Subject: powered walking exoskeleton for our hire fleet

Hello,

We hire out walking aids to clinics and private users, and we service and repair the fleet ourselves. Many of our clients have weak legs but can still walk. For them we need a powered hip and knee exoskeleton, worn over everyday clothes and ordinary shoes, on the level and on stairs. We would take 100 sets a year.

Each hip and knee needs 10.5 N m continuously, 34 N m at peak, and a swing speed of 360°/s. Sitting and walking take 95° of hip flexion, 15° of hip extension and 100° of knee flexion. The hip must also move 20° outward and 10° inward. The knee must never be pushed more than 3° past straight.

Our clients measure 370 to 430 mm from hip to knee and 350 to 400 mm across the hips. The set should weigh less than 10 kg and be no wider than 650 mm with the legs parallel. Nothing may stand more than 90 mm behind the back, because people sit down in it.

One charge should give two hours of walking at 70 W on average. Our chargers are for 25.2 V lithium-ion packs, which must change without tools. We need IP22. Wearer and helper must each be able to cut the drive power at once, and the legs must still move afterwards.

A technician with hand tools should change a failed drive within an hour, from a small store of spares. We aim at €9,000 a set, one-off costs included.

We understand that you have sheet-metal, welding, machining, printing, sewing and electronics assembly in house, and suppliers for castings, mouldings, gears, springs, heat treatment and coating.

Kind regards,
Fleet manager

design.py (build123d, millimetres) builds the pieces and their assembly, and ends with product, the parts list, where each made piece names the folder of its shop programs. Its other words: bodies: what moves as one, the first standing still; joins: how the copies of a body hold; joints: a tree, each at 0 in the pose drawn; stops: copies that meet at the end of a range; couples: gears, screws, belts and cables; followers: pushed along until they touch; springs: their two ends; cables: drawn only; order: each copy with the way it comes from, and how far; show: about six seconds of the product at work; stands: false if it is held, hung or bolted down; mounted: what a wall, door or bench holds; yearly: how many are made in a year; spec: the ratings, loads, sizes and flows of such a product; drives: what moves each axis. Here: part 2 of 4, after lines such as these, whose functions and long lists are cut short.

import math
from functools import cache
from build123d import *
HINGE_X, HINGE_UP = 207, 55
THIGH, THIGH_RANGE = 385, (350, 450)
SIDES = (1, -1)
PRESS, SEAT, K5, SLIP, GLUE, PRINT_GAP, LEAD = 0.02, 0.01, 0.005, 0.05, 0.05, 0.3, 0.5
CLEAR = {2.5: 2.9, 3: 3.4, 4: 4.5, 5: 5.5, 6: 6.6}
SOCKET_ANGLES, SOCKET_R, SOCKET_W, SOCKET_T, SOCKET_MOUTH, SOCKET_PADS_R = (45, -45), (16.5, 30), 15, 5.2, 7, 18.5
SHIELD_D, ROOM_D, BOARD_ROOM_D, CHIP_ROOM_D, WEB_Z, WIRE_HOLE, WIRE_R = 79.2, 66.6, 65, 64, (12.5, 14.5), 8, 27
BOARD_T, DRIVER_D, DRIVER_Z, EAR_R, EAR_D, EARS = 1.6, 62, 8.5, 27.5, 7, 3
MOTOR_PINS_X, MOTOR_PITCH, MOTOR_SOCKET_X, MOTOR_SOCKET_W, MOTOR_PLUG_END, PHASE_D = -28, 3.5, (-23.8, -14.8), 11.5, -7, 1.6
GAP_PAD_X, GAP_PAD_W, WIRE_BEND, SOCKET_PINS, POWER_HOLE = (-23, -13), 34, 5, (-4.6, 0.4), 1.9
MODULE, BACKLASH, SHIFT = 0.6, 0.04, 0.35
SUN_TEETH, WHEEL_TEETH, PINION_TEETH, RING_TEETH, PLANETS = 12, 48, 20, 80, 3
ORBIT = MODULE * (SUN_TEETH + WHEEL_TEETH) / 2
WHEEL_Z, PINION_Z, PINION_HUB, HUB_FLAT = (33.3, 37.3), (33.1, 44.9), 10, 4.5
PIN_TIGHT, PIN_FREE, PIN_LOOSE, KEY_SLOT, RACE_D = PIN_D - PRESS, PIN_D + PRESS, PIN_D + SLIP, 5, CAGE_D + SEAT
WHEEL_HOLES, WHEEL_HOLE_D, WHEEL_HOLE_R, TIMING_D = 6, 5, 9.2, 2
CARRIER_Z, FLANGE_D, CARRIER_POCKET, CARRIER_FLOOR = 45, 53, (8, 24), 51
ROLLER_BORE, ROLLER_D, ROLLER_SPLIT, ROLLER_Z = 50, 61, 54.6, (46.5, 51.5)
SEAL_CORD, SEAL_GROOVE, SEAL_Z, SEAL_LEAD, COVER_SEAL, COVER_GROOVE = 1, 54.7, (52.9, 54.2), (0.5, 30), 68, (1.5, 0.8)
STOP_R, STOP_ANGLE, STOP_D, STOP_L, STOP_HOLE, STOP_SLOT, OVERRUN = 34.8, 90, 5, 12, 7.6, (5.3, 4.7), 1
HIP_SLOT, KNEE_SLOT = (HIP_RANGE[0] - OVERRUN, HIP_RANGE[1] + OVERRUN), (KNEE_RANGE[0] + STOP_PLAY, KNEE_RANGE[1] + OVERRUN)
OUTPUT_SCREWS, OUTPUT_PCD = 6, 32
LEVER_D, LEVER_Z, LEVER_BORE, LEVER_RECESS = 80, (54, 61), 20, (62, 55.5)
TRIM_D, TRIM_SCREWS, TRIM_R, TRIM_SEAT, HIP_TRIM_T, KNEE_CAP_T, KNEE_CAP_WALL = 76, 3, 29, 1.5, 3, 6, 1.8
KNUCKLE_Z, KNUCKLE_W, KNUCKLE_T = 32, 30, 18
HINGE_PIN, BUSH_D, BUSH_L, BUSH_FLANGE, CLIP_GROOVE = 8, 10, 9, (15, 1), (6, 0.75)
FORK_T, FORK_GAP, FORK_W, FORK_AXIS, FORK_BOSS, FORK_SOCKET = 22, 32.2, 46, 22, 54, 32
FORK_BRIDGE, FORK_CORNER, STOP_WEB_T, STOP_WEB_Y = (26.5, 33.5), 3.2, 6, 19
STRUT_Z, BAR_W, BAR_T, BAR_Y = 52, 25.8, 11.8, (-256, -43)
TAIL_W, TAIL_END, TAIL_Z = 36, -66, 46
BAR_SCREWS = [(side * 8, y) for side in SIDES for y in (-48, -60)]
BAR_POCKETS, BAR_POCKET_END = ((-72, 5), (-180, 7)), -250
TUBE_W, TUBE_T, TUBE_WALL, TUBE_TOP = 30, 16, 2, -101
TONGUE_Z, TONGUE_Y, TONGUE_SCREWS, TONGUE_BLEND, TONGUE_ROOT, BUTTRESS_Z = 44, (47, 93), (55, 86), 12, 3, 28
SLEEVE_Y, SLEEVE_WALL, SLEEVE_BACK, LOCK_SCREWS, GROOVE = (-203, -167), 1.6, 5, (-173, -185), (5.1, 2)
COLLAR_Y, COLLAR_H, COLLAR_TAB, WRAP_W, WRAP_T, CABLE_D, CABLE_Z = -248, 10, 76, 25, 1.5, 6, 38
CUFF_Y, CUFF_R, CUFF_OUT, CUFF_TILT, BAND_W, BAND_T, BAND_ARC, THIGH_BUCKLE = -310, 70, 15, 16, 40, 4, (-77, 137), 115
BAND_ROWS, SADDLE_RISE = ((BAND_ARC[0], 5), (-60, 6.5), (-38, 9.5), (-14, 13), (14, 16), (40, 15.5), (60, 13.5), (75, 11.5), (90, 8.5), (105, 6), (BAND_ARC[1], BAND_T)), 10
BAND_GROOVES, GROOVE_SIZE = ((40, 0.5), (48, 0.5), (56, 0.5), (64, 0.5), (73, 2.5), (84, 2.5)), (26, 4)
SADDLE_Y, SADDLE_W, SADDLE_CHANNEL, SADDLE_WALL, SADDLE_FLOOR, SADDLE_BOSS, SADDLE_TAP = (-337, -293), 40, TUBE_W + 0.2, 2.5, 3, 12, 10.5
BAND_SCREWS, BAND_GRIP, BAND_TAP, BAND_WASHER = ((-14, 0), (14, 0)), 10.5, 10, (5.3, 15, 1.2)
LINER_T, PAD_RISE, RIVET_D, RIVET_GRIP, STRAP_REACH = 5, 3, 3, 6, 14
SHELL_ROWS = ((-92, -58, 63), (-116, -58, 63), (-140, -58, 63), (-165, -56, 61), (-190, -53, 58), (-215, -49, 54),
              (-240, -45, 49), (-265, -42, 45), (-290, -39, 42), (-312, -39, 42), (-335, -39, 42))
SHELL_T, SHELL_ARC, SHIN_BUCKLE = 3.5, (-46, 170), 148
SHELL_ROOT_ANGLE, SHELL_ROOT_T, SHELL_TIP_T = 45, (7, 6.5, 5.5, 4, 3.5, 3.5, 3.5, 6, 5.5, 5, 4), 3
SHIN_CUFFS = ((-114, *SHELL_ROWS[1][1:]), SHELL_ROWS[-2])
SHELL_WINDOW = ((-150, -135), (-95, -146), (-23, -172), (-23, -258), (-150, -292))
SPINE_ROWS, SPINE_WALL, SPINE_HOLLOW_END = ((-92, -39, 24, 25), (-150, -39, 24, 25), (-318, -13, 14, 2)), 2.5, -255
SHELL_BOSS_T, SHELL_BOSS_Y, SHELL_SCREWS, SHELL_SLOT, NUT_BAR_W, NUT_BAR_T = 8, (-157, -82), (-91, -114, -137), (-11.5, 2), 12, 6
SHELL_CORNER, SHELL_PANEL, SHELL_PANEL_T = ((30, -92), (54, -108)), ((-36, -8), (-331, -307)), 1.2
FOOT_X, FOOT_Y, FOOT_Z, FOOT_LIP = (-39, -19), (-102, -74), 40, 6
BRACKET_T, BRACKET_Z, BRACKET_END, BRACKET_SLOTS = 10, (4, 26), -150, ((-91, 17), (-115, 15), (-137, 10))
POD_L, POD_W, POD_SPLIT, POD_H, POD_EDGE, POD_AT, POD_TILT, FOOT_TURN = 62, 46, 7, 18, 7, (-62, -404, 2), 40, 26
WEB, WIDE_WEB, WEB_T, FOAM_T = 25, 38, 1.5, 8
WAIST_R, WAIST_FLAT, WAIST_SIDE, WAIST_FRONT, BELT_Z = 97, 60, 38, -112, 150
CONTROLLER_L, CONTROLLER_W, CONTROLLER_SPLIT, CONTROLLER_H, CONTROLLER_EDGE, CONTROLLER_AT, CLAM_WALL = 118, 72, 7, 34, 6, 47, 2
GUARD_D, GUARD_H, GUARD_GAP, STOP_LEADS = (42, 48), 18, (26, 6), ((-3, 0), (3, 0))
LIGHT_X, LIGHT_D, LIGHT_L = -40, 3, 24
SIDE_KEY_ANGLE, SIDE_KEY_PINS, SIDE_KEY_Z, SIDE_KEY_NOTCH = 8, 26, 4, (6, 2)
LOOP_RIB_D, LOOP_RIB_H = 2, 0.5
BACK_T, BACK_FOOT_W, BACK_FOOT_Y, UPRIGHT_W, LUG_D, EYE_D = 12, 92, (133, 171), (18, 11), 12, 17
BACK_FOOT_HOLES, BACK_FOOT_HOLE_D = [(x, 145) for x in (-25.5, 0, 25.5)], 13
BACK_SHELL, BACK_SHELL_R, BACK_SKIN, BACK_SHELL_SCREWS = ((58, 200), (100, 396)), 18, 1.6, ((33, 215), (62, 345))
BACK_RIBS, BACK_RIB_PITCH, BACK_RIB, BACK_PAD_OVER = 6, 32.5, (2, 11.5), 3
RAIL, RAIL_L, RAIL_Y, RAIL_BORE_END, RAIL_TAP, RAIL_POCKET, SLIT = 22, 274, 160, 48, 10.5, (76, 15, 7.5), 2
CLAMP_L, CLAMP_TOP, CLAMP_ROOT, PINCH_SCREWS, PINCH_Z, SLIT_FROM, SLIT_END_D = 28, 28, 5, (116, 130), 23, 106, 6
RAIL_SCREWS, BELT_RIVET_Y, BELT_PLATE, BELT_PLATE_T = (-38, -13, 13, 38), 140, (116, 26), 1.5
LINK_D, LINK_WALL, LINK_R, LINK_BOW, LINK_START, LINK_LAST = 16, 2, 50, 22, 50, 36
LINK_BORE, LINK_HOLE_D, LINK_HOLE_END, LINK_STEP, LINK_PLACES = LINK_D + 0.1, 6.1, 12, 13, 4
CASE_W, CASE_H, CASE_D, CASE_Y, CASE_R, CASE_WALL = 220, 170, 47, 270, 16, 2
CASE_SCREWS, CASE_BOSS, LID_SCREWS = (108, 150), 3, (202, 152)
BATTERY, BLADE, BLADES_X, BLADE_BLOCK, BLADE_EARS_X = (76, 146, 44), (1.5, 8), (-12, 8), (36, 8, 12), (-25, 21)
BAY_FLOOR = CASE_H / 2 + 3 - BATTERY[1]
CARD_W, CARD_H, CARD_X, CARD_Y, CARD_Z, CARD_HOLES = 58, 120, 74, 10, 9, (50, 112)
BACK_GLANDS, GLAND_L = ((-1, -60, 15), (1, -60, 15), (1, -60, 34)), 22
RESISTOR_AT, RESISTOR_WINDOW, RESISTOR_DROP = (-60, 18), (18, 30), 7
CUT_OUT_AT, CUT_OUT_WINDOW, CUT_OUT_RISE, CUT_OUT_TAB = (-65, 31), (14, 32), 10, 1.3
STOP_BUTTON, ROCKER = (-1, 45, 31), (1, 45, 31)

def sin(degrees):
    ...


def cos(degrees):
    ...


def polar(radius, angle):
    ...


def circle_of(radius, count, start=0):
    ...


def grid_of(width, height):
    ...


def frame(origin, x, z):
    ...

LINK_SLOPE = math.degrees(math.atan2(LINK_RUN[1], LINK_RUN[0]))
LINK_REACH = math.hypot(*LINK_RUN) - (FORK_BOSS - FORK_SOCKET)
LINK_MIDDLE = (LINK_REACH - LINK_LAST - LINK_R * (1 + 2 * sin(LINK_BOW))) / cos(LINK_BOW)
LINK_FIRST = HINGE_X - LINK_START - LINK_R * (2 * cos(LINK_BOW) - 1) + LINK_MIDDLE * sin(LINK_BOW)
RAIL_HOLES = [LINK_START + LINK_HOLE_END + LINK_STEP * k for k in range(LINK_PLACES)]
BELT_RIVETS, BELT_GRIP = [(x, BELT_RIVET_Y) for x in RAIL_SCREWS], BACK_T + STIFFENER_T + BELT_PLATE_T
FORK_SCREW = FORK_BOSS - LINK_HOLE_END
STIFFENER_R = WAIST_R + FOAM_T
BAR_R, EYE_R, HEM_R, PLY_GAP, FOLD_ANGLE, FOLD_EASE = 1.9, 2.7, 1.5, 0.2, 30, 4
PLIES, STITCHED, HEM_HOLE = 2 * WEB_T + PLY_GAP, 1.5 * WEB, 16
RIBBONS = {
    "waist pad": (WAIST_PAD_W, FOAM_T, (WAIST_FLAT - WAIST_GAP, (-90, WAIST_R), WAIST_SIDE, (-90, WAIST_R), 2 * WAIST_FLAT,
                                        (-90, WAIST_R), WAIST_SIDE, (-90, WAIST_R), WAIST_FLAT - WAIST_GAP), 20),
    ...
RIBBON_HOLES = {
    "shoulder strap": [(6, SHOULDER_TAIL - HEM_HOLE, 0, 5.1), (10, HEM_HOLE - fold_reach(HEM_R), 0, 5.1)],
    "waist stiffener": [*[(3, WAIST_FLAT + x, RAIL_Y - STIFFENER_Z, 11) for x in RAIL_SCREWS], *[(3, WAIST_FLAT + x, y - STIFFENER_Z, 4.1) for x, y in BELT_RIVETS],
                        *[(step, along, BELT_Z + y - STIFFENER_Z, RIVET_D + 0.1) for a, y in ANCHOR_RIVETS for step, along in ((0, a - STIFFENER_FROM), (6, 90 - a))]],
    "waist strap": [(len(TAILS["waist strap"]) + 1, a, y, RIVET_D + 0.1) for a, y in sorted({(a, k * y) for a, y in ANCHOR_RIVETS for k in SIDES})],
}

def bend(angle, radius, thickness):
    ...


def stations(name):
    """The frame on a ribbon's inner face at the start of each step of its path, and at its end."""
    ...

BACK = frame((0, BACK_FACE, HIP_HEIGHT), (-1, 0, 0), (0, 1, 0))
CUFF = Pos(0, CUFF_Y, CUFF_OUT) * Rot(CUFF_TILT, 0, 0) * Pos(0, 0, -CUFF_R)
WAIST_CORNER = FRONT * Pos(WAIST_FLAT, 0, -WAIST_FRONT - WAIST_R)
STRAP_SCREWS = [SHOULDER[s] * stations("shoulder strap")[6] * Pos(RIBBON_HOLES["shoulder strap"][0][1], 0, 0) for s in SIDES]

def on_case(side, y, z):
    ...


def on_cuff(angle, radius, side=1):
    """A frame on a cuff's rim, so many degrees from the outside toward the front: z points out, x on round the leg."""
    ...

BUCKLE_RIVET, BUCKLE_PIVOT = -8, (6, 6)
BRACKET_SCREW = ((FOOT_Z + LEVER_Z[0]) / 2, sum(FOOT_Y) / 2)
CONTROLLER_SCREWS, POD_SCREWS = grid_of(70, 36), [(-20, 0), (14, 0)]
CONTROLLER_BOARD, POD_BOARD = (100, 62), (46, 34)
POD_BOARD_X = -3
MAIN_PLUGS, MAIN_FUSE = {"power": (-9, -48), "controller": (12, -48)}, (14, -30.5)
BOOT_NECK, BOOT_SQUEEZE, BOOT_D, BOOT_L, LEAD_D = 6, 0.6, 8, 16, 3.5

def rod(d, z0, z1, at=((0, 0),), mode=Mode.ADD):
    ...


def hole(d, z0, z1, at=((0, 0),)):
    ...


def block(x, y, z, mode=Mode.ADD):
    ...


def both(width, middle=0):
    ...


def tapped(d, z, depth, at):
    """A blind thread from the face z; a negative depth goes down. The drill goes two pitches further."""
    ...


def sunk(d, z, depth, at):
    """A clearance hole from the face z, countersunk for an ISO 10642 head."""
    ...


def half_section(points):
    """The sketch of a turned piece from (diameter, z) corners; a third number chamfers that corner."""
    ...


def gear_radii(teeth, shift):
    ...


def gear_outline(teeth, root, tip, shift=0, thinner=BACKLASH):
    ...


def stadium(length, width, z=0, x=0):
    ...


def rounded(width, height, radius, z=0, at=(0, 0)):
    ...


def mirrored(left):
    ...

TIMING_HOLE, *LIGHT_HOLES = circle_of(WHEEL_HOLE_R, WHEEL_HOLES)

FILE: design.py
def make_planet_wheel():
    """Bonded on its pinion with retaining compound, in a fixture whose gauge pins hold both sets of teeth in line within 0.01.
    The small hole marks the teeth that are in line, and the three planets are meshed by it."""
    with BuildPart() as piece:
        with BuildSketch(Plane.XY.offset(WHEEL_Z[0])):
            add(gear_outline(WHEEL_TEETH, *gear_radii(WHEEL_TEETH, -SHIFT), -SHIFT))
        extrude(amount=WHEEL_Z[1] - WHEEL_Z[0])
        with BuildSketch():
            Circle(PINION_HUB / 2)
            with Locations((HUB_FLAT, 0)):
                Rectangle(PINION_HUB, PINION_HUB, align=(Align.MIN, Align.CENTER), mode=Mode.SUBTRACT)
        extrude(amount=WHEEL_Z[1], mode=Mode.SUBTRACT)
        hole(TIMING_D, *WHEEL_Z, [TIMING_HOLE])
        hole(WHEEL_HOLE_D, *WHEEL_Z, LIGHT_HOLES)
    return piece.part


TRIM_HOLES = circle_of(TRIM_R, TRIM_SCREWS, 90)
OUTPUT_HOLES = circle_of(OUTPUT_PCD / 2, OUTPUT_SCREWS)
KEY_PIN, *FREE_PINS = circle_of(ORBIT, PLANETS, 90)


def lever_features(*turns):
    """The spigot that clamps the bearing and runs in the seal, the stop pin's slot for the lever's end angles, and the holes for carrier and trim."""
    lead, slope = SEAL_LEAD
    hole(LEVER_RECESS[0], LEVER_Z[0], LEVER_RECESS[1])
    rod(FLANGE_D, LEVER_Z[0], LEVER_RECESS[1])
    revolve(half_section([(ROLLER_BORE + SLIP, ROLLER_Z[1]), (FLANGE_D - 2 * lead, ROLLER_Z[1]), (FLANGE_D, ROLLER_Z[1] + lead * cos(slope) / sin(slope)),
                          (FLANGE_D, LEVER_Z[0]), (ROLLER_BORE + SLIP, LEVER_Z[0])]), Axis.Z)
    hole(LEVER_BORE, *LEVER_Z)
    with BuildSketch(Plane.XY.offset(LEVER_Z[0])) as slot:
        SlotArc(Edge.make_circle(STOP_R, start_angle=STOP_ANGLE - max(turns), end_angle=STOP_ANGLE - min(turns)), STOP_SLOT[0])
    extrude(slot.sketch, STOP_SLOT[1], dir=(0, 0, 1), mode=Mode.SUBTRACT)
    sunk(4, LEVER_Z[1], LEVER_Z[0] - LEVER_Z[1], OUTPUT_HOLES)
    # The pilot centres it, and one planet pin in a radial slot clocks it; the other two stand free
    with BuildSketch(Plane.XY.offset(LEVER_Z[0])) as key:
        with Locations(KEY_PIN):
            SlotOverall(KEY_SLOT, PIN_FREE, rotation=90)
    extrude(key.sketch, LEVER_Z[1] - LEVER_Z[0], mode=Mode.SUBTRACT)
    hole(CLEAR[4], *LEVER_Z, FREE_PINS)
    hole(3, *LEVER_Z, TRIM_HOLES)


@cache
def make_left_hip_lever():
    with BuildPart() as piece:
        with BuildSketch(Plane.XY.offset(LEVER_Z[0])) as outline:
            Circle(LEVER_D / 2)
            Rectangle(TAIL_W, -TAIL_END, align=(Align.CENTER, Align.MAX))
            fillet([v for v in outline.vertices() if TAIL_END < v.Y < -1], 5.5)
        extrude(amount=LEVER_Z[1] - LEVER_Z[0])
        block(both(TAIL_W), (TAIL_END, BAR_Y[1]), (TAIL_Z, LEVER_Z[0]))
        # Socket for the upper strut
        block(both(BAR_W + SLIP), (TAIL_END, BAR_Y[1]), (TAIL_Z, LEVER_Z[0]), Mode.SUBTRACT)
        extrude(rounded(BAR_W + SLIP, 60, 3.2, TAIL_Z, (0, BAR_Y[1] - 30)), STRUT_Z + BAR_T / 2 - TAIL_Z, mode=Mode.SUBTRACT)
        sunk(4, LEVER_Z[1], -4, BAR_SCREWS)
        lever_features(*[-end for end in HIP_SLOT])
    return piece.part


def make_right_hip_lever():
    return mirrored(make_left_hip_lever())


@cache
def make_left_knee_lever():
    with BuildPart() as piece:
        with BuildSketch(Plane.XY.offset(LEVER_Z[0])) as outline:
            Circle(LEVER_D / 2)
            Polygon((-10, 0), (FOOT_X[0] - FOOT_LIP, FOOT_Y[1]), (FOOT_X[0] - FOOT_LIP, FOOT_Y[0]), (FOOT_X[1], FOOT_Y[0]), (28, 0), align=None)
            fillet([v for v in outline.vertices() if -LEVER_D / 2 < v.Y < -1], 12)
        extrude(amount=LEVER_Z[1] - LEVER_Z[0])
        # The shin bracket lies on the front of the foot and butts on the arm
        block(FOOT_X, FOOT_Y, (FOOT_Z, LEVER_Z[0]))
        with Locations(Pos(0, BRACKET_SCREW[1], BRACKET_SCREW[0]) * Rot(0, 90, 0)):
            hole(6, *FOOT_X)
        lever_features(*KNEE_SLOT)
    return piece.part


def make_right_knee_lever():
    return mirrored(make_left_knee_lever())


def domed_cap(thickness, rim):
    with BuildSketch(Plane.XZ) as sketch:
        with BuildLine():
            Polyline((0, LEVER_Z[1] + thickness), (0, LEVER_Z[1]), (TRIM_D / 2, LEVER_Z[1]), (TRIM_D / 2, LEVER_Z[1] + rim))
            Line((0, LEVER_Z[1] + thickness), (TRIM_D / 5, LEVER_Z[1] + thickness))
            TangentArc((TRIM_D / 5, LEVER_Z[1] + thickness), (TRIM_D / 2, LEVER_Z[1] + rim), tangent=(1, 0))
        make_face()
    return sketch.sketch


def trim_holes():
    hole(CLEAR[3], LEVER_Z[1], LEVER_Z[1] + TRIM_SEAT, TRIM_HOLES)
    hole(6.4, LEVER_Z[1] + TRIM_SEAT, LEVER_Z[1] + KNEE_CAP_T, TRIM_HOLES)


def make_hip_trim():
    with BuildPart() as piece:
        # The shroud over the strut's socket
        block(both(TAIL_W + 5), (TAIL_END - 1, BAR_Y[1] - 1), (TAIL_Z - 1.5, LEVER_Z[1] + HIP_TRIM_T - 0.5))
        fillet(piece.edges().group_by(Axis.Z)[-1].sort_by(Axis.Y)[:3], 2.4)
        block(both(TAIL_W + 2 * PRINT_GAP), (TAIL_END - 2, 0), (0, LEVER_Z[1]), Mode.SUBTRACT)
        block(both(TAIL_W - 1), (BAR_Y[1] - 1, -TRIM_D / 3), (LEVER_Z[1], LEVER_Z[1] + 2))
        revolve(domed_cap(HIP_TRIM_T, 1.8), Axis.Z)
        trim_holes()
    return piece.part


def make_knee_cap():
    with BuildPart() as hollow:
        revolve(Pos(0, 0, -KNEE_CAP_WALL) * domed_cap(KNEE_CAP_T, 2), Axis.Z)
        rod(TRIM_D - 6, LEVER_Z[1], LEVER_Z[1] + KNEE_CAP_T, mode=Mode.INTERSECT)
        hole(10, LEVER_Z[1], LEVER_Z[1] + KNEE_CAP_T, TRIM_HOLES)
    with BuildPart() as piece:
        revolve(domed_cap(KNEE_CAP_T, 2), Axis.Z)
        add(hollow.part, mode=Mode.SUBTRACT)
        trim_holes()
    return piece.part


def make_driver_board():
    with BuildPart() as piece:
        with BuildSketch() as outline:
            Circle(DRIVER_D / 2)
            # The motor's leads come round through this notch to the cover's side
            with Locations((0, 3 - WIRE_R)):
                RectangleRounded(WIRE_HOLE + 1, DRIVER_D / 2, 2, align=(Align.CENTER, Align.MAX), mode=Mode.SUBTRACT)
        extrude(amount=BOARD_T)
        hole(2.7, 0, BOARD_T, circle_of(EAR_R, EARS))
        # For the power pins of its three sockets
        hole(POWER_HOLE, 0, BOARD_T, [(MOTOR_PINS_X, k * MOTOR_PITCH) for k in (-1, 0, 1)])
        with Locations(*[Rot(0, 0, a) for a in SOCKET_ANGLES]):
            hole(POWER_HOLE, 0, BOARD_T, [(SOCKET_PADS_R, y) for y in SOCKET_PINS])
    return piece.part


# ---- Side hinge and back frame
FORK_SOCKET_AT = Pos(0, FORK_AXIS, 0) * Rot(0, 0, LINK_SLOPE)
FORK_SLIT, RAIL_SLIT = (FORK_BOSS - FORK_SOCKET + SLIT, FORK_BOSS + SLIT), (SLIT_FROM, RAIL_L / 2 + SLIT)
HINGE_PIN_SECTION = [(0, -FORK_W / 2 - 2), (12, -FORK_W / 2 - 2, LEAD), (12, -FORK_W / 2), (HINGE_PIN - 0.03, -FORK_W / 2), (HINGE_PIN - 0.03, FORK_W / 2 + 0.1),
                     (CLIP_GROOVE[0], FORK_W / 2 + 0.1), (CLIP_GROOVE[0], FORK_W / 2 + 0.1 + CLIP_GROOVE[1]), (HINGE_PIN - 0.03, FORK_W / 2 + 0.1 + CLIP_GROOVE[1]),
                     (HINGE_PIN - 0.03, FORK_W / 2 + 3, LEAD), (0, FORK_W / 2 + 3)]


def slit(ends, z):
    """A clamp's slit along x, between the centres of its round ends."""
    return stadium(abs(ends[1] - ends[0]) + SLIT, SLIT, z, sum(ends) / 2)


def make_hinge_fork():
    gap = lambda top, z: rounded(FORK_GAP, 60, FORK_CORNER, z, (0, top - 30))
    with BuildPart() as piece:
        with BuildSketch() as outline:
            mouth = [tuple((FORK_SOCKET_AT * Pos(FORK_BOSS, k * FORK_T / 2)).position)[:2] for k in (-1, 1)]
            throat = FORK_AXIS + (FORK_W / 2 * sin(LINK_SLOPE) - FORK_T / 2) / cos(LINK_SLOPE)
            neck = ((FORK_BRIDGE[1] - FORK_AXIS) * cos(LINK_SLOPE) - FORK_T / 2) / sin(LINK_SLOPE)
            Polygon((-FORK_W / 2, -KNUCKLE_T / 2), (FORK_W / 2, -KNUCKLE_T / 2), (FORK_W / 2, throat), *mouth, (neck, FORK_BRIDGE[1]), (-FORK_W / 2, FORK_BRIDGE[1]), align=None)
            fillet([v for v in outline.vertices() if v.Y > 0 and v.X < FORK_W / 2 + 0.1], 5.5)
            fillet(outline.vertices().group_by(Axis.Y)[0], 2)
        extrude(amount=FORK_T / 2, both=True)
        # Between the cheeks a web hangs down into the knuckle's notch
        extrude(gap(STOP_WEB_Y, 0), FORK_T / 2, both=True, mode=Mode.SUBTRACT)
        for side in SIDES:
            extrude(gap(FORK_BRIDGE[0], side * STOP_WEB_T / 2), side * FORK_T / 2, mode=Mode.SUBTRACT)
        with Locations(Rot(0, 90, 0)):
            hole(HINGE_PIN, *both(FORK_W))
        # The screw draws the slit socket shut on the link
        with Locations(FORK_SOCKET_AT * Rot(0, 90, 0)):
            hole(LINK_BORE, FORK_BOSS - FORK_SOCKET - 0.5, FORK_BOSS)
        extrude(FORK_SOCKET_AT * slit(FORK_SLIT, 0), FORK_T / 2, mode=Mode.SUBTRACT)
        with Locations(FORK_SOCKET_AT * Rot(90, 0, 0)):
            hole(LINK_HOLE_D, *both(FORK_T), [(FORK_SCREW, 0)])
    return piece.part


def make_hinge_pin():
    with BuildPart() as piece:
        revolve(half_section(HINGE_PIN_SECTION), Axis.Z)
    return piece.part


LINK_FORK_HOLE = (HINGE_X - LINK_START, LINK_REACH - FORK_SOCKET + LINK_HOLE_END)
LINK_HOLE_AXIS = (0, sin(LINK_SLOPE), cos(LINK_SLOPE))


@cache
def make_left_waist_link():
    with BuildPart() as piece:
        with BuildLine() as path:
            first = Line((0, 0), (LINK_FIRST, 0))
            corner = JernArc(first @ 1, first % 1, LINK_R, 90 + LINK_BOW)
            middle = PolarLine(corner @ 1, LINK_MIDDLE, 90 + LINK_BOW)
            bow = JernArc(middle @ 1, middle % 1, LINK_R, -LINK_BOW)
            PolarLine(bow @ 1, LINK_LAST, 90)
        with BuildSketch(Plane.YZ):
            Circle(LINK_D / 2)
            Circle(LINK_D / 2 - LINK_WALL, mode=Mode.SUBTRACT)
        sweep(path=path.line)
        with Locations(frame((LINK_HOLE_END, 0, 0), (1, 0, 0), LINK_HOLE_AXIS), Pos(*LINK_FORK_HOLE)):
            hole(LINK_HOLE_D, *both(LINK_D + 2))
    return piece.part


def make_right_waist_link():
    return mirrored(make_left_waist_link())


def make_width_rail():
    """Its sockets are closed sections. Only their mouths, which the links fill at every setting, are slit:
    two pinch screws at 6 N m clamp each link there, and a cross bolt sets the width and clocks it."""
    with BuildPart() as piece:
        with BuildSketch(Plane.XZ):
            Rectangle(RAIL_L, CLAMP_TOP, align=(Align.CENTER, Align.MIN))
            with Locations((0, RAIL)):
                RectangleRounded(RAIL_L - 2 * CLAMP_L, RAIL, CLAMP_ROOT, align=(Align.CENTER, Align.MIN), mode=Mode.SUBTRACT)
        extrude(amount=RAIL / 2, both=True)
        extrude(rounded(*RAIL_POCKET[:2], 5.5, RAIL), -RAIL_POCKET[2], mode=Mode.SUBTRACT)
        tapped(5, 0, RAIL_TAP, [(x, 0) for x in RAIL_SCREWS])
        for side in SIDES:
            with Locations(Pos(0, 0, RAIL / 2) * Rot(0, side * 90, 0)):
                hole(LINK_BORE, RAIL_BORE_END, RAIL_L / 2)
            extrude(slit([side * x for x in RAIL_SLIT], RAIL / 2), RAIL, mode=Mode.SUBTRACT)
            hole(SLIT_END_D, RAIL / 2, CLAMP_TOP, [(side * SLIT_FROM, 0)])
            with Locations(Rot(90, 0, 0)):
                hole(LINK_HOLE_D, *both(RAIL), [(side * x, RAIL / 2) for x in RAIL_HOLES])
                hole(CLEAR[5], 0, RAIL / 2, [(side * x, PINCH_Z) for x in PINCH_SCREWS])
                hole(5, -RAIL / 2, 0, [(side * x, PINCH_Z) for x in PINCH_SCREWS])
    return piece.part


BACK_EYES = [tuple((BACK.inverse() * at).position)[:2] for at in STRAP_SCREWS]
CASE_HOLES, SHELL_HOLES = [(x, CASE_Y + y) for x, y in grid_of(*CASE_SCREWS)], [(side * x, y) for x, y in BACK_SHELL_SCREWS for side in SIDES]
BACK_THREADS = {5: BACK_EYES, 4: CASE_HOLES, 3: [(x, CASE_Y + y) for x, y in (RESISTOR_AT, CUT_OUT_AT)] + SHELL_HOLES}
BACK_HOLES = {CLEAR[5]: [(x, RAIL_Y) for x in RAIL_SCREWS], 4.1: BELT_RIVETS, BACK_FOOT_HOLE_D: BACK_FOOT_HOLES}


def upright_x(y):
    (eye_x, eye_y), root = max(BACK_EYES), BACK_FOOT_W / 2 - UPRIGHT_W[0] / 2
    return root + (eye_x - root) * (y - BACK_FOOT_Y[1]) / (eye_y - BACK_FOOT_Y[1])


@cache
def back_outline():
    eye_x, eye_y = max(BACK_EYES)
    with BuildSketch() as outline:
        half = [(BACK_FOOT_W / 2, BACK_FOOT_Y[0]), (BACK_FOOT_W / 2, BACK_FOOT_Y[1]), (eye_x + UPRIGHT_W[1] / 2, eye_y), (eye_x - UPRIGHT_W[1] / 2, eye_y),
                (BACK_FOOT_W / 2 - UPRIGHT_W[0], BACK_FOOT_Y[1])]
        Polygon(*half, *[(-x, y) for x, y in half[::-1]], align=None)
        fillet([v for v in outline.vertices() if v.Y < eye_y - 1 and v.Y > BACK_FOOT_Y[0] + 1], 12)
        fillet(outline.vertices().group_by(Axis.Y)[0], 5)
        # Eyes for the straps, lugs for case and shell, and a seat for the brake resistor, each run out into its upright
        with Locations(*BACK_EYES):
            Circle(EYE_D / 2)
        for x, y in CASE_HOLES + SHELL_HOLES[:2]:
            with Locations((x, y)):
                Circle(LUG_D / 2)
            side = math.copysign(1, x)
            Polygon((side * upright_x(y - LUG_D), y - LUG_D), (x, y - LUG_D / 2), (x, y + LUG_D / 2), (side * upright_x(y + LUG_D), y + LUG_D), align=None)
        (left, right), (low, high) = both(RESISTOR_WINDOW[0] + 2, RESISTOR_AT[0]), both(RESISTOR_WINDOW[1] + 2, CASE_Y + RESISTOR_AT[1] - RESISTOR_DROP)
        Polygon((-upright_x(low - 12), low - 12), (right, low), (right, high), (-upright_x(high + 30), high + 30), (left, high), (left, low), align=None)
    return outline.sketch


def make_back_plate():
    """Its two uprights lead the hips' torque into the shoulder straps and the back shell: 120 MPa with both hips at their peak."""
    with BuildPart() as piece:
        extrude(back_outline(), BACK_T, dir=(0, 0, -1))
        for d, places in (*BACK_THREADS.items(), *BACK_HOLES.items()):
            hole(d, -BACK_T, 0, places)
    return piece.part

def back_shell_outline(z, more=0):
    with BuildSketch(Plane.XY.offset(z)) as outline:
        Polygon(*BACK_SHELL, *[(-x, y) for x, y in BACK_SHELL[::-1]], align=None)
        fillet(outline.vertices(), BACK_SHELL_R)
        if more:
            offset(amount=more)
    return outline.sketch


def make_back_shell():
    """It backs the whole pad and covers uprights and strap eyes, so that a hip at its peak presses the back with 9 kPa. Ribs span between the uprights."""
    with BuildSketch() as uprights:
        add(back_outline())
        offset(amount=2 * PRINT_GAP)
    with BuildPart() as piece:
        for y in (BACK_SHELL_SCREWS[0][1] + BACK_RIB_PITCH * k for k in range(BACK_RIBS)):
            block(both(2 * upright_x(y)), both(BACK_RIB[0], y), (-BACK_T, BACK_RIB[1] - BACK_T))
        extrude(uprights.sketch, BACK_T, dir=(0, 0, -1), mode=Mode.SUBTRACT)
        extrude(back_shell_outline(-BACK_T), BACK_SKIN, dir=(0, 0, -1))
        hole(CLEAR[3], -BACK_T - BACK_SKIN, -BACK_T, SHELL_HOLES)
    return piece.part


def make_belt_plate():
    """It lies inside the belt's stiffener, and spreads the rivets' pull over it."""
    with BuildPart() as piece:
        extrude(rounded(*BELT_PLATE, 6), BELT_PLATE_T)
        hole(4.1, 0, BELT_PLATE_T, [(x, 0) for x in RAIL_SCREWS])
    return piece.part


def make_back_pad():
    with BuildPart() as piece:
        extrude(back_shell_outline(0, BACK_PAD_OVER), FOAM_T, dir=(0, 0, 1))
        hole(8, 0, FOAM_T, SHELL_HOLES)
    return piece.part


LATCH_Y, BARB, LATCH_PLAY, LATCH_W, LATCH_T, LATCH_ROOT, LATCH_LIFT = CASE_H / 2 - 11, 3, 0.8, 21, 3.5, CASE_H / 2 - 45, 4
BLADE_Y, BLADE_Z = BAY_FLOOR - CASE_WALL - BLADE_BLOCK[1] / 2, both(BLADE_BLOCK[2], CASE_D / 2)
BLADE_EARS = [(x, BLADE_Y) for x in BLADE_EARS_X]


def make_back_case():
    inner = CASE_W / 2 - CASE_WALL
    with BuildPart() as piece:
        extrude(rounded(CASE_W, CASE_H, CASE_R), CASE_D)
        extrude(rounded(2 * inner, CASE_H - 2 * CASE_WALL, CASE_R - CASE_WALL, CASE_WALL), CASE_D, mode=Mode.SUBTRACT)
        # The battery's bay opens upward, between the two boards' rooms
        block(both(BATTERY[0] + 1 + 2 * CASE_WALL), (BAY_FLOOR - CASE_WALL, CASE_H / 2), (0, CASE_D))
        block(both(BATTERY[0] + 1), (BAY_FLOOR, CASE_H), (CASE_WALL, CASE_D), Mode.SUBTRACT)
        # The blades stand off centre, so that the battery goes in one way only
        for x in BLADES_X:
            block(both(BLADE[0] + 2 * PRINT_GAP, x), (BAY_FLOOR - CASE_WALL, BAY_FLOOR), both(BLADE[1] + 2 * PRINT_GAP, CASE_D / 2), Mode.SUBTRACT)
        rod(BLADE_BLOCK[1] + 1, 0, BLADE_Z[0], BLADE_EARS)
        hole(2.3, BLADE_Z[0] - 9, BLADE_Z[0], BLADE_EARS)
        extrude(rounded(*RESISTOR_WINDOW, 1, 0, (RESISTOR_AT[0], RESISTOR_AT[1] - RESISTOR_DROP)), CASE_WALL, mode=Mode.SUBTRACT)
        extrude(rounded(*CUT_OUT_WINDOW, 1, 0, (CUT_OUT_AT[0], CUT_OUT_AT[1] + CUT_OUT_RISE)), CASE_WALL, mode=Mode.SUBTRACT)
        rod(11, 0, CASE_BOSS, grid_of(*CASE_SCREWS))
        hole(CLEAR[4], 0, CASE_BOSS, grid_of(*CASE_SCREWS))
        rod(10, 0, CASE_D, grid_of(*LID_SCREWS))
        hole(4, CASE_D - 9, CASE_D, grid_of(*LID_SCREWS))
        posts = [(s * CARD_X + x, CARD_Y + y) for s in SIDES for x, y in grid_of(*CARD_HOLES)]
        rod(6.5, 0, CARD_Z, posts)
        hole(2.3, 2, CARD_Z, posts)
        with Locations(*[on_case(*spot) for spot in BACK_GLANDS]):
            hole(12.4, -CASE_WALL, 0)
        with Locations(on_case(*STOP_BUTTON)):
            hole(16.4, -CASE_WALL, 0)
        with Locations(on_case(*ROCKER)):
            block(both(19), both(12.7), (-CASE_WALL, 0), Mode.SUBTRACT)
    return piece.part


def make_back_lid():
    with BuildPart() as piece:
        extrude(rounded(CASE_W, CASE_H, CASE_R, CASE_D), CASE_WALL)
        fillet(piece.edges().group_by(Axis.Z)[-1], CASE_WALL - 0.5)
        # Lips locate it in the case
        for side in SIDES:
            block(both(2, side * (CASE_W / 2 - CASE_WALL - 1 - PRINT_GAP)), both(CASE_H - 50), (CASE_D - 2.5, CASE_D))
            block(both(30, side * CARD_X), both(2, CASE_H / 2 - CASE_WALL - 1 - PRINT_GAP), (CASE_D - 2.5, CASE_D))
        block(both(CASE_W - 50), both(2, -CASE_H / 2 + CASE_WALL + 1 + PRINT_GAP), (CASE_D - 2.5, CASE_D))
        # Ribs beside the battery's bay
        for side in SIDES:
            block(both(2, side * (BATTERY[0] / 2 + CASE_WALL + 2)), both(CASE_H - 20), (CASE_D - 5, CASE_D))
        # The battery's latch: a tongue with a barb, and a tab above the case that lets go at 12 N. A bridge ends its lift.
        block(both(LATCH_W), (LATCH_ROOT - 4, CASE_H / 2 + 10), (CASE_D, CASE_D + LATCH_T))
        with Locations(*[(k * (LATCH_W / 2 + 0.6), 0) for k in SIDES]):
            block(both(1.2), (LATCH_ROOT, CASE_H), (0, 2 * CASE_D), Mode.SUBTRACT)
        with BuildSketch(Plane.YZ):
            Polygon((LATCH_Y, CASE_D), (LATCH_Y, CASE_D - BARB), (LATCH_Y + 1, CASE_D - BARB), (LATCH_Y + 8, CASE_D), align=None)
        extrude(amount=8, both=True)
        bridge, under = (LATCH_Y + 2, LATCH_Y + 8), CASE_D + LATCH_T + LATCH_LIFT
        block(both(LATCH_W + 8), bridge, (under, under + CASE_WALL))
        with Locations(*[(k * (LATCH_W / 2 + 2.6), 0) for k in SIDES]):
            block(both(2.8), bridge, (CASE_D + CASE_WALL, under))
        # Drips drain from the bay
        block(both(20), (BAY_FLOOR, BAY_FLOOR + 2.5), (CASE_D, CASE_D + CASE_WALL), Mode.SUBTRACT)
        # Vents over each board
        with Locations((-CARD_X, CARD_Y), (CARD_X, CARD_Y)), GridLocations(1, 8, 1, 7):
            block(both(34), both(2.5), (CASE_D, CASE_D + CASE_WALL), Mode.SUBTRACT)
        hole(CLEAR[3], CASE_D, CASE_D + CASE_WALL, grid_of(*LID_SCREWS))
    return piece.part


def card():
    with BuildPart() as piece:
        extrude(rounded(CARD_W, CARD_H, 3), BOARD_T)
        hole(3.2, 0, BOARD_T, grid_of(*CARD_HOLES))
    return piece.part


def make_power_board():
    with BuildPart() as piece:
        add(card())
        # For the peg of the main fuse's holder
        hole(2.4, 0, BOARD_T, [MAIN_FUSE])
    return piece.part


def make_main_board():
    return card()


# ---- Thigh
GROOVE_Y = (min(LOCK_SCREWS) + THIGH - THIGH_RANGE[1], max(LOCK_SCREWS) + THIGH - THIGH_RANGE[0])
TUBE_END, TONGUE_HOLES = TONGUE_Y[0] - THIGH, [(0, y - THIGH) for y in TONGUE_SCREWS]


def make_upper_strut():
    """The length is read at the lower strut's rim, from marks every 10 that are printed into the anodising: milled ones would notch the bar."""
    top, low = STRUT_Z + BAR_T / 2, STRUT_Z - BAR_T / 2
    with BuildPart() as piece:
        extrude(rounded(BAR_W, BAR_Y[1] - BAR_Y[0], 3.5, low, (0, sum(BAR_Y) / 2)), BAR_T)
        for start, depth in BAR_POCKETS:
            extrude(rounded(BAR_W - 7, start - BAR_POCKET_END, 5.5, low, (0, (start + BAR_POCKET_END) / 2)), depth, mode=Mode.SUBTRACT)
        # The lock screws bear in this groove, whose ends stop the slide
        with BuildSketch(Plane.XY.offset(top)):
            SlotCenterPoint((0, sum(GROOVE_Y) / 2), (0, GROOVE_Y[1]), GROOVE[0])
        extrude(amount=-GROOVE[1], mode=Mode.SUBTRACT)
        hole(4, low, top, BAR_SCREWS)
    return piece.part


def tube_outline(y, more=0):
    with BuildSketch(Plane.XZ.offset(-y)) as sketch:
        with Locations((0, STRUT_Z)):
            RectangleRounded(TUBE_W + 2 * more, TUBE_T + 2 * more, TUBE_WALL + more)
    return sketch.sketch


def make_lower_strut():
    with BuildPart() as piece:
        extrude(tube_outline(TUBE_TOP), TUBE_TOP - TUBE_END)
        block(both(TUBE_W - 2 * TUBE_WALL), (TUBE_END, TUBE_TOP), both(TUBE_T - 2 * TUBE_WALL, STRUT_Z), Mode.SUBTRACT)
        hole(CLEAR[6], *both(TUBE_T, STRUT_Z), TONGUE_HOLES)
        hole(5.1, STRUT_Z, STRUT_Z + TUBE_T, [(0, y) for y in LOCK_SCREWS])
    return piece.part


SLEEVE_Z = (STRUT_Z - TUBE_T / 2 - SLEEVE_WALL, STRUT_Z + TUBE_T / 2 + SLEEVE_BACK)


def make_lock_sleeve():
    with BuildPart() as piece:
        with BuildSketch(Plane.XZ.offset(-SLEEVE_Y[1])):
            with Locations((0, sum(SLEEVE_Z) / 2)):
                RectangleRounded(TUBE_W + 2 * SLEEVE_WALL, SLEEVE_Z[1] - SLEEVE_Z[0], 3.5)
        extrude(amount=SLEEVE_Y[1] - SLEEVE_Y[0])
        extrude(tube_outline(SLEEVE_Y[1], 0.1), SLEEVE_Y[1] - SLEEVE_Y[0], mode=Mode.SUBTRACT)
        hole(5, STRUT_Z, SLEEVE_Z[1], [(0, y) for y in LOCK_SCREWS])
    return piece.part


COLLAR_SCREW_Z, COLLAR_EARS, COLLAR_EYE = COLLAR_TAB - 6, 9, 10.5


def make_strut_collar():
    with BuildPart() as piece:
        with BuildSketch(Plane.XZ.offset(-COLLAR_Y)):
            with Locations((0, STRUT_Z)):
                RectangleRounded(TUBE_W + 7, TUBE_T + 7, 5)
            with Locations((0, STRUT_Z - 9)):
                RectangleRounded(20, 28, 8)
            with Locations((0, COLLAR_TAB)):
                RectangleRounded(COLLAR_EARS, 20, 1.5, align=(Align.CENTER, Align.MAX))
            with Locations((0, CABLE_Z)):
                Circle(COLLAR_EYE / 2, mode=Mode.SUBTRACT)
                Rectangle(CABLE_D, 12, align=(Align.CENTER, Align.MIN), mode=Mode.SUBTRACT)
        extrude(amount=COLLAR_H / 2, both=True)
        extrude(tube_outline(COLLAR_Y + COLLAR_H), 2 * COLLAR_H, mode=Mode.SUBTRACT)
        block(both(1.5), both(COLLAR_H, COLLAR_Y), (STRUT_Z, COLLAR_TAB), Mode.SUBTRACT)
        with Locations(Pos(0, COLLAR_Y, COLLAR_SCREW_Z) * Rot(0, 90, 0)):
            hole(CLEAR[3], *both(COLLAR_EARS))
    return piece.part


SADDLE_FACE = CUFF * Pos(0, 0, CUFF_R + SADDLE_RISE)
SADDLE_SEAT, SADDLE_LOW = STRUT_Z - TUBE_T / 2, CUFF_OUT + 2


def saddle_pocket():
    """What lies between its walls and the bosses of its four threads."""
    middle = sum(SADDLE_Y) / 2
    with BuildSketch(Plane.XY.offset(SADDLE_SEAT - SADDLE_FLOOR)) as pocket:
        with Locations((0, middle)):
            room = Rectangle(SADDLE_W - 2 * SADDLE_WALL, SADDLE_Y[1] - SADDLE_Y[0] - 2 * SADDLE_WALL)
        with Locations(*[(0, y + math.copysign(SADDLE_BOSS, y - middle)) for _, y in TONGUE_HOLES]):
            SlotCenterToCenter(2 * SADDLE_BOSS, SADDLE_BOSS - 2, rotation=90, mode=Mode.SUBTRACT)
        with Locations(*[(x + math.copysign(SADDLE_BOSS, x), middle) for x, _ in BAND_SCREWS]):
            SlotCenterToCenter(2 * SADDLE_BOSS, SADDLE_BOSS, mode=Mode.SUBTRACT)
        fillet([v for v in pocket.vertices() if room.wire().distance_to(v) < 0.01], 3.2)
    return pocket.sketch


def make_cuff_saddle():
    """It is the nut of both tongue screws. At 9 N m they draw the strut's walls onto the tongue, and friction holds 70 N m.
    The band's screws, at 2 N m under wide washers, take 510 N each with hip and knee at their peak."""
    with BuildPart() as piece:
        block(both(SADDLE_W), SADDLE_Y, (SADDLE_LOW, STRUT_Z))
        fillet(piece.edges().filter_by(Axis.Z), 4)
        block(both(SADDLE_CHANNEL), SADDLE_Y, (SADDLE_SEAT, STRUT_Z), Mode.SUBTRACT)
        extrude(saddle_pocket(), SADDLE_SEAT, dir=(0, 0, -1), mode=Mode.SUBTRACT)
        with Locations(SADDLE_FACE):
            block(both(80), both(120), (-40, 0), Mode.SUBTRACT)
            tapped(5, 0, BAND_TAP, BAND_SCREWS)
        tapped(6, SADDLE_SEAT, -SADDLE_TAP, TONGUE_HOLES)
    return piece.part


def sector(radius, arc, y0, y1):
    """A wedge about y, over an arc that counts from the outside toward the front."""
    with BuildSketch(Plane.XZ.offset(-y1)) as sketch:
        Polygon((0, 0), *[(-radius * sin(a), radius * cos(a)) for a in (arc[0] + (arc[1] - arc[0]) * k / 4 for k in range(5))], align=None)
    return sketch.sketch


def buckle_pad(length):
    """A flat on a cuff for its buckle, with the rivet's head sunk on the inside."""
    block(length, both(WEB + 3), (-PAD_RISE - 5.5, 0))
    hole(RIVET_D + 0.2, -20, 0, [(BUCKLE_RIVET, 0)])
    hole(6.5, -20, WEB_T - RIVET_GRIP, [(BUCKLE_RIVET, 0)])


@cache
def strap_eye():
    """Two cheeks and a drop-shaped bar, round which a strap that arrives along x turns back"""
    top, tail = WEB_T + 2 * EYE_R, -7
    touch = (-EYE_R * sin(FOLD_ANGLE), WEB_T + EYE_R * (1 + cos(FOLD_ANGLE)))
    with BuildPart() as eye:
        with BuildSketch(Plane.XZ) as cheek:
            Polygon((-12, -6.5), (9, -6.5), (4, top + 0.5), (-6, top + 0.5), (-12, 0), align=None)
            fillet(cheek.vertices().group_by(Axis.Y)[-1], 3)
        extrude(amount=WEB / 2 + 4.5, both=True)
        block((-12, 9), both(WEB + 1), (-0.7, top + 1), Mode.SUBTRACT)
        with BuildSketch(Plane.XZ):
            with BuildLine():
                Polyline(touch, (tail, touch[1] + (tail - touch[0]) * sin(FOLD_ANGLE) / cos(FOLD_ANGLE)), (tail, WEB_T), (0, WEB_T))
                ThreePointArc((0, WEB_T), (EYE_R, WEB_T + EYE_R), touch)
            make_face()
        extrude(amount=WEB / 2 + 1, both=True)
    return eye.part


@cache
def band_outside():
    return Edge.make_spline([Vector(polar(CUFF_R - BAND_T + thickness, 90 + angle)) for angle, thickness in BAND_ROWS])


def band_groove():
    """A cutter with a round bottom at z = 0."""
    with BuildPart() as cutter:
        with BuildSketch():
            SlotOverall(*GROOVE_SIZE, rotation=90)
        extrude(amount=2 * GROOVE_SIZE[1])
        fillet(cutter.edges().group_by(Axis.Z)[0], GROOVE_SIZE[1] / 2 - 0.2)
    return cutter.part


@cache
def make_left_thigh_band():
    outside, groove = band_outside(), band_groove()
    radius = lambda angle: outside.find_intersection_points(Edge.make_line((0, 0), polar(2 * CUFF_R, 90 + angle)))[0].length
    grooves = [on_cuff(angle, radius(angle) - depth) for angle, depth in BAND_GROOVES]
    with BuildPart() as piece:
        with BuildSketch(Plane.XZ):
            with BuildLine():
                add(outside)
                Polyline(outside @ 1, (0, 0), outside @ 0)
            make_face()
        extrude(amount=BAND_W / 2, both=True)
        # Round corners at both ends
        for angle, way in zip(BAND_ARC, (1, -1)):
            with BuildSketch(Plane(on_cuff(angle, CUFF_R))):
                Rectangle(14, BAND_W + 2)
                with Locations((way * 20, 0)):
                    RectangleRounded(39, BAND_W + 0.2, 7, mode=Mode.SUBTRACT)
            extrude(amount=2 * BAND_T, both=True, mode=Mode.SUBTRACT)
        with Locations(on_cuff(THIGH_BUCKLE, CUFF_R + PAD_RISE)):
            buckle_pad((-15, 15))
        with Locations(on_cuff(THIGH_BUCKLE - 180, CUFF_R + PAD_RISE)):
            add(strap_eye())
        with Locations(Pos(0, 0, CUFF_R + SADDLE_RISE)):
            block(both(SADDLE_W), both(BAND_W), (-SADDLE_RISE, 0))
            block(both(2 * SADDLE_W), both(2 * BAND_W), (0, SADDLE_RISE), Mode.SUBTRACT)
            hole(CLEAR[5], -20, 0, BAND_SCREWS)
            hole(BAND_WASHER[1] + 2 * PRINT_GAP, -25, -BAND_GRIP, BAND_SCREWS)
        with Locations(Rot(90, 0, 0)):
            hole(2 * (CUFF_R - BAND_T), -BAND_W, BAND_W)
        # Cross grooves and slots in its front
        with Locations(*grooves):
            add(groove, mode=Mode.SUBTRACT)
    return piece.part


def make_right_thigh_band():
    return mirrored(make_left_thigh_band())


# ---- Shin
def make_shin_bracket():
    with BuildPart() as piece:
        with BuildSketch() as outline:
            Polygon((BRACKET_Z[0], BRACKET_END), (BRACKET_Z[1], BRACKET_END), (BRACKET_Z[1], FOOT_Y[0]), (LEVER_Z[0], FOOT_Y[0]),
                    (LEVER_Z[0], FOOT_Y[1]), (BRACKET_Z[0], FOOT_Y[1]), align=None)
            fillet([v for v in outline.vertices() if v.X < LEVER_Z[0] - 1], 6)
            for y, length in BRACKET_SLOTS:
                with Locations((sum(BRACKET_Z) / 2, y)):
                    SlotOverall(length, CLEAR[5], rotation=90, mode=Mode.SUBTRACT)
            with Locations(BRACKET_SCREW):
                Circle(CLEAR[6] / 2, mode=Mode.SUBTRACT)
        extrude(amount=BRACKET_T)
    return piece.part


def make_nut_bar():
    """It slides into the shell's spine from above, behind the boss."""
    with BuildPart() as piece:
        block(both(NUT_BAR_W), (min(SHELL_SCREWS) - NUT_BAR_W / 2, max(SHELL_SCREWS) + NUT_BAR_W / 2), (-NUT_BAR_T, 0))
        hole(5, -NUT_BAR_T, 0, [(0, y) for y in SHELL_SCREWS])
    return piece.part


def shin_sections(less):
    return [Plane((0, y, z), x_dir=(1, 0, 0), z_dir=(0, -1, 0)) * Face(Wire.make_circle(r - less)) for y, z, r in SHELL_ROWS]


def shell_ovals(less):
    """The sections of the shell's outside, or of a face so far under it."""
    long_axis = (sin(SHELL_ROOT_ANGLE), 0, -cos(SHELL_ROOT_ANGLE))
    return [Plane((0, y, z), x_dir=long_axis, z_dir=(0, -1, 0)) * Face(Wire.make_ellipse(*[r - SHELL_T + wall - less for wall in (root, SHELL_TIP_T)]))
            for (y, z, r), root in zip(SHELL_ROWS, SHELL_ROOT_T)]


def shell_window(more):
    """The opening over the shin bone, seen from the front."""
    with BuildSketch(Plane.ZY) as sketch:
        Polygon(*SHELL_WINDOW, align=None)
        fillet([v for v in sketch.vertices() if v.X > SHELL_WINDOW[0][0] + 1], 22)
        if more:
            offset(amount=more)
    return sketch.sketch


def spine_section(y, front, rear, top, less=0):
    with BuildSketch(Plane.XZ.offset(-y)) as sketch:
        Polygon((front, -20), (rear, -20), (rear, -2), ((front + rear) / 2, top), (front, top), align=None)
        fillet(sketch.vertices().group_by(Axis.Y)[-1], 7)
        if less:
            offset(amount=-less)
    return sketch.sketch


SHELL_SCREW_Z = sum(BRACKET_Z) / 2


@cache
def make_left_shin_shell():
    top, low = SHELL_ROWS[0][0], SHELL_ROWS[-1][0]
    share = (SPINE_HOLLOW_END - SPINE_ROWS[1][0]) / (SPINE_ROWS[2][0] - SPINE_ROWS[1][0])
    with BuildPart() as hollow:
        loft([spine_section(*row, SPINE_WALL) for row in (*SPINE_ROWS[:2], [a + (b - a) * share for a, b in zip(*SPINE_ROWS[1:])])], ruled=True)
        loft(shin_sections(SHELL_T - SHELL_TIP_T), mode=Mode.SUBTRACT)
    with BuildPart() as step:
        extrude(shell_window(8), 100, both=True)
        loft(shell_ovals(1.2), mode=Mode.SUBTRACT)
    # A raised panel on the front of the ankle cuff
    with BuildPart() as panel:
        with BuildSketch(Plane.ZY):
            with Locations([tuple(sum(ends) / 2 for ends in SHELL_PANEL)]):
                RectangleRounded(*[b - a for a, b in SHELL_PANEL], 3)
        extrude(amount=100)
        loft(shell_ovals(-SHELL_PANEL_T), mode=Mode.INTERSECT)
    with BuildPart() as piece:
        loft(shell_ovals(0))
        add(step.part, mode=Mode.SUBTRACT)
        add(panel.part)
        extrude(shell_window(0), 100, both=True, mode=Mode.SUBTRACT)
        # Open at the back, where the straps close it
        with BuildSketch(Plane.XZ.offset(-top - 1)):
            with Locations((0, SHELL_ROWS[4][1])):
                Polygon((0, 0), *[(-200 * sin(a), 200 * cos(a)) for a in (SHELL_ARC[1], 240, SHELL_ARC[0] - 4)], align=None)
        extrude(amount=top - low + 2, mode=Mode.SUBTRACT)
        # Its upper rim drops toward the back, clear of the thigh band
        with BuildSketch():
            Polygon(*SHELL_CORNER, (SHELL_CORNER[1][0], top + 1), (SHELL_CORNER[0][0], top + 1), align=None)
        extrude(amount=SHELL_ROWS[0][1], both=True, mode=Mode.SUBTRACT)
        # The spine; its powder comes out at the top and through a hole at its lower end
        loft([spine_section(*row) for row in SPINE_ROWS], ruled=True)
        add(hollow.part, mode=Mode.SUBTRACT)
        hole(6, -10, 5, [(-4, SPINE_HOLLOW_END + 6)])
        # The boss that is clamped between the bracket and the nut bar
        with BuildSketch(Plane.ZY.offset(-FOOT_X[0])):
            with Locations((BRACKET_Z[1], SHELL_BOSS_Y[0])):
                RectangleRounded(37, SHELL_BOSS_Y[1] - SHELL_BOSS_Y[0], 5, align=(Align.MAX, Align.MIN))
        extrude(amount=-SHELL_BOSS_T)
        with BuildSketch(Plane.ZY.offset(-FOOT_X[0])):
            with Locations(*[(SHELL_SCREW_Z, y + sum(SHELL_SLOT) / 2) for y in SHELL_SCREWS]):
                SlotCenterToCenter(SHELL_SLOT[1] - SHELL_SLOT[0], CLEAR[5], rotation=90)
        extrude(amount=-SHELL_BOSS_T, mode=Mode.SUBTRACT)
        for y, z, r in SHIN_CUFFS:
            with Locations(Pos(0, y, z) * on_cuff(SHIN_BUCKLE, r + PAD_RISE)):
                buckle_pad((-15, 12))
            with Locations(Pos(0, y, z) * on_cuff(SHIN_BUCKLE - 180, r + PAD_RISE)):
                add(strap_eye())
        loft(shin_sections(SHELL_T), mode=Mode.SUBTRACT)
    return piece.part


def make_right_shin_shell():
    return mirrored(make_left_shin_shell())


# ---- Controller and shoe pods: two half shells each, with a board between their bosses and a boot at the +x end
def clam_half(length, width, z_open, z_shut, edge, screws, screw_d):
    """The lower half has a lip and sunk screw heads; the upper one has the screws' pilots."""
    upper = z_shut > z_open
    floor = z_shut + (-CLAM_WALL if upper else CLAM_WALL)
    with BuildPart() as room:
        extrude(stadium(length - 2 * CLAM_WALL, width - 2 * CLAM_WALL, z_open), floor - z_open)
        fillet(room.edges().group_by(Axis.Z)[-1 if upper else 0], edge - CLAM_WALL)
    with BuildPart() as half:
        extrude(stadium(length, width, z_open), z_shut - z_open)
        fillet(half.edges().group_by(Axis.Z)[-1 if upper else 0], edge)
        add(room.part, mode=Mode.SUBTRACT)
        if upper:
            rod(2.4 * screw_d, z_open + BOARD_T, floor + 1, screws)
            hole(0.8 * screw_d, z_open, min(floor - 0.5, z_open + 12.5), screws)
        else:
            rod(2 * screw_d + 3.6, floor - 1, z_open, screws)
            hole(screw_d + 0.4, z_shut, z_open, screws)
            hole(2 * screw_d + 0.6, z_shut, z_open - 2, screws)
            for side in SIDES:
                block(both(length - width), both(1.3, side * (width / 2 - CLAM_WALL - 0.65 - PRINT_GAP)), (z_open - 2, z_open + 1.5))
                block(both(length - width), both(2, side * (width / 2 - CLAM_WALL)), (z_open - 2, z_open))
        with Locations(Pos(length / 2, 0, z_open) * Rot(0, 90, 0)):
            hole(BOOT_NECK - BOOT_SQUEEZE, -CLAM_WALL - 1, 1)
    return half.part


SIDE_KEYS = [Pos(k * (CONTROLLER_L - CONTROLLER_W) / 2, 0, CONTROLLER_SPLIT + BOARD_T) * Rot(0, 0, -k * SIDE_KEY_ANGLE) for k in SIDES]
KEY_BOARD = CONTROLLER_SPLIT + BOARD_T


def make_controller_back():
    with BuildPart() as piece:
        add(clam_half(CONTROLLER_L, CONTROLLER_W, CONTROLLER_SPLIT, 0, 4, CONTROLLER_SCREWS, 2.9))
        # Two loops take the brace strap and its tail, and pinch them between a pair of round ribs
        with Locations((-18, 0), (18, 0)):
            block(both(12), both(WEB + 8), (-PLIES - PRINT_GAP - 2.5, 0))
            # The strap's edges keep the controller from shifting sideways
            block(both(12), both(WEB + 2 * PRINT_GAP), (-PLIES - PRINT_GAP, 0), Mode.SUBTRACT)
            buried = LOOP_RIB_D / 2 - LOOP_RIB_H
            with Locations(*[Pos(0, 0, z) * Rot(90, 0, 0) for z in (buried, -PLIES - PRINT_GAP - buried)]):
                rod(LOOP_RIB_D, *both(WEB + 2))
        # Two tongues close the slots under the side keys
        with Locations(*SIDE_KEYS):
            block(both(3.6), (CONTROLLER_W / 2 - CLAM_WALL, CONTROLLER_W / 2 - 0.1), (-BOARD_T - 1, SIDE_KEY_Z - 2.1))
    return piece.part


def make_controller_front():
    rim = CONTROLLER_W / 2
    with BuildPart() as piece:
        add(clam_half(CONTROLLER_L, CONTROLLER_W, CONTROLLER_SPLIT, CONTROLLER_H, CONTROLLER_EDGE, CONTROLLER_SCREWS, 2.9))
        # The stop button's guard is as high as its head, and open above and below, so that fingers can turn the button free
        rod(GUARD_D[1], CONTROLLER_H - 1, CONTROLLER_H + GUARD_H)
        hole(GUARD_D[0], CONTROLLER_H, CONTROLLER_H + GUARD_H)
        block(both(GUARD_D[1] + 2), both(GUARD_GAP[0]), (CONTROLLER_H + GUARD_GAP[1], CONTROLLER_H + GUARD_H), Mode.SUBTRACT)
        hole(16.4, CONTROLLER_H - CLAM_WALL, CONTROLLER_H)
        # A boss holds the light pipe over the board's lamp
        rod(2 * LIGHT_D, CONTROLLER_H - 8, CONTROLLER_H - 1, [(LIGHT_X, 0)])
        hole(LIGHT_D, CONTROLLER_H - 8, CONTROLLER_H, [(LIGHT_X, 0)])
        # The keys for mode and level lie in two notches of the flank
        with Locations(*SIDE_KEYS):
            block(both(12), (rim - 4.2, rim - CLAM_WALL + 0.2), (0.5, CONTROLLER_H - KEY_BOARD - 3))
            hole(2 * SIDE_KEY_NOTCH[0], 0.5, CONTROLLER_H, [(0, rim + SIDE_KEY_NOTCH[0] - SIDE_KEY_NOTCH[1])])
            block(both(4.2), (rim - 5, rim), (-BOARD_T, SIDE_KEY_Z + 2.1), Mode.SUBTRACT)
    return piece.part


def clam_board(size, x, screws, hole_d):
    with BuildPart() as piece:
        extrude(rounded(*size, size[1] / 2 - 4, 0, (x, 0)), BOARD_T)
        hole(hole_d, 0, BOARD_T, screws)
    return piece.part


def make_controller_board():
    with BuildPart() as piece:
        add(clam_board(CONTROLLER_BOARD, 0, CONTROLLER_SCREWS, 3.2))
        # The stop button's leads are soldered here from behind
        hole(1.2, 0, BOARD_T, STOP_LEADS)
    return piece.part


def make_pod_base():
    with BuildPart() as piece:
        add(clam_half(POD_L, POD_W, POD_SPLIT, 0, 3, POD_SCREWS, 2.2))
    return piece.part


def make_pod_lid():
    with BuildPart() as piece:
        add(clam_half(POD_L, POD_W, POD_SPLIT, POD_H, POD_EDGE, POD_SCREWS, 2.2))
        # Two ribs keep the strap on it
        with Locations(*[(k * (WEB / 2 + 2), 0, POD_H - 1) for k in SIDES]):
            block(both(2.5), both(20), (0, 1 + WEB_T))
    return piece.part


def make_pod_board():
    return clam_board(POD_BOARD, POD_BOARD_X, POD_SCREWS, 2.7)


# ---- Harness
@cache
def ribbon(name):
    width, thickness, path, corner = RIBBONS[name]
    places = stations(name)
    spot = lambda at, z: ((at * Pos(0, 0, z)).position.X, (at * Pos(0, 0, z)).position.Z)
    with BuildPart() as piece:
        with BuildSketch(Plane.XZ):
            with BuildLine():
                for step, a, b in zip(path, places, places[1:]):
                    for z in (0, thickness):
                        if isinstance(step, tuple):
                            middle = a * bend(step[0] / 2, step[1], thickness)
                            ThreePointArc(spot(a, z), spot(middle, z), spot(b, z))
                        else:
                            Line(spot(a, z), spot(b, z))
                for end in (places[0], places[-1]):
                    Line(spot(end, 0), spot(end, thickness))
            make_face()
        extrude(amount=width / 2, both=True)
        if corner:
            ends = [(end * Pos(0, k * width / 2, thickness / 2)).position for end in (places[0], places[-1]) for k in SIDES]
            fillet([e for e in piece.edges() if min((e.center() - p).length for p in ends) < 0.01], corner)
        for step, x, y, d in RIBBON_HOLES.get(name, ()):
            along = bend(math.copysign(x, path[step][0]), path[step][1], thickness) if isinstance(path[step], tuple) else Pos(x, 0, 0)
            with Locations(places[step] * along):
                hole(d, -PLY_GAP / 2, thickness + PLY_GAP / 2, [(0, y)])
    return piece.part


def make_waist_pad():
    return ribbon("waist pad")


def make_waist_stiffener():
    return ribbon("waist stiffener")


def make_waist_strap():
    return ribbon("waist strap")


def make_shoulder_strap():
    return ribbon("shoulder strap")


def make_shoulder_pad():
    return ribbon("shoulder pad")


def make_adjuster_tab():
    return ribbon("adjuster tab")


def make_brace_strap():
    return ribbon("brace strap")


def make_chest_strap():
    return ribbon("chest strap")


def make_thigh_strap():
    return ribbon("thigh strap")


def make_calf_strap():
    return ribbon("calf strap")


def make_ankle_strap():
    return ribbon("ankle strap")


def make_thigh_liner():
    return ribbon("thigh liner")


def make_calf_liner():
    return ribbon("calf liner")


def make_ankle_liner():
    return ribbon("ankle liner")


def make_cable_wrap():
    return ribbon("cable wrap")


def make_shoe_strap():
    return ribbon("shoe strap")


ANCHOR = WAIST_CORNER * Pos(0, BELT_Z, 0)
ANCHOR_SEAT = STIFFENER_R + RIVET_GRIP
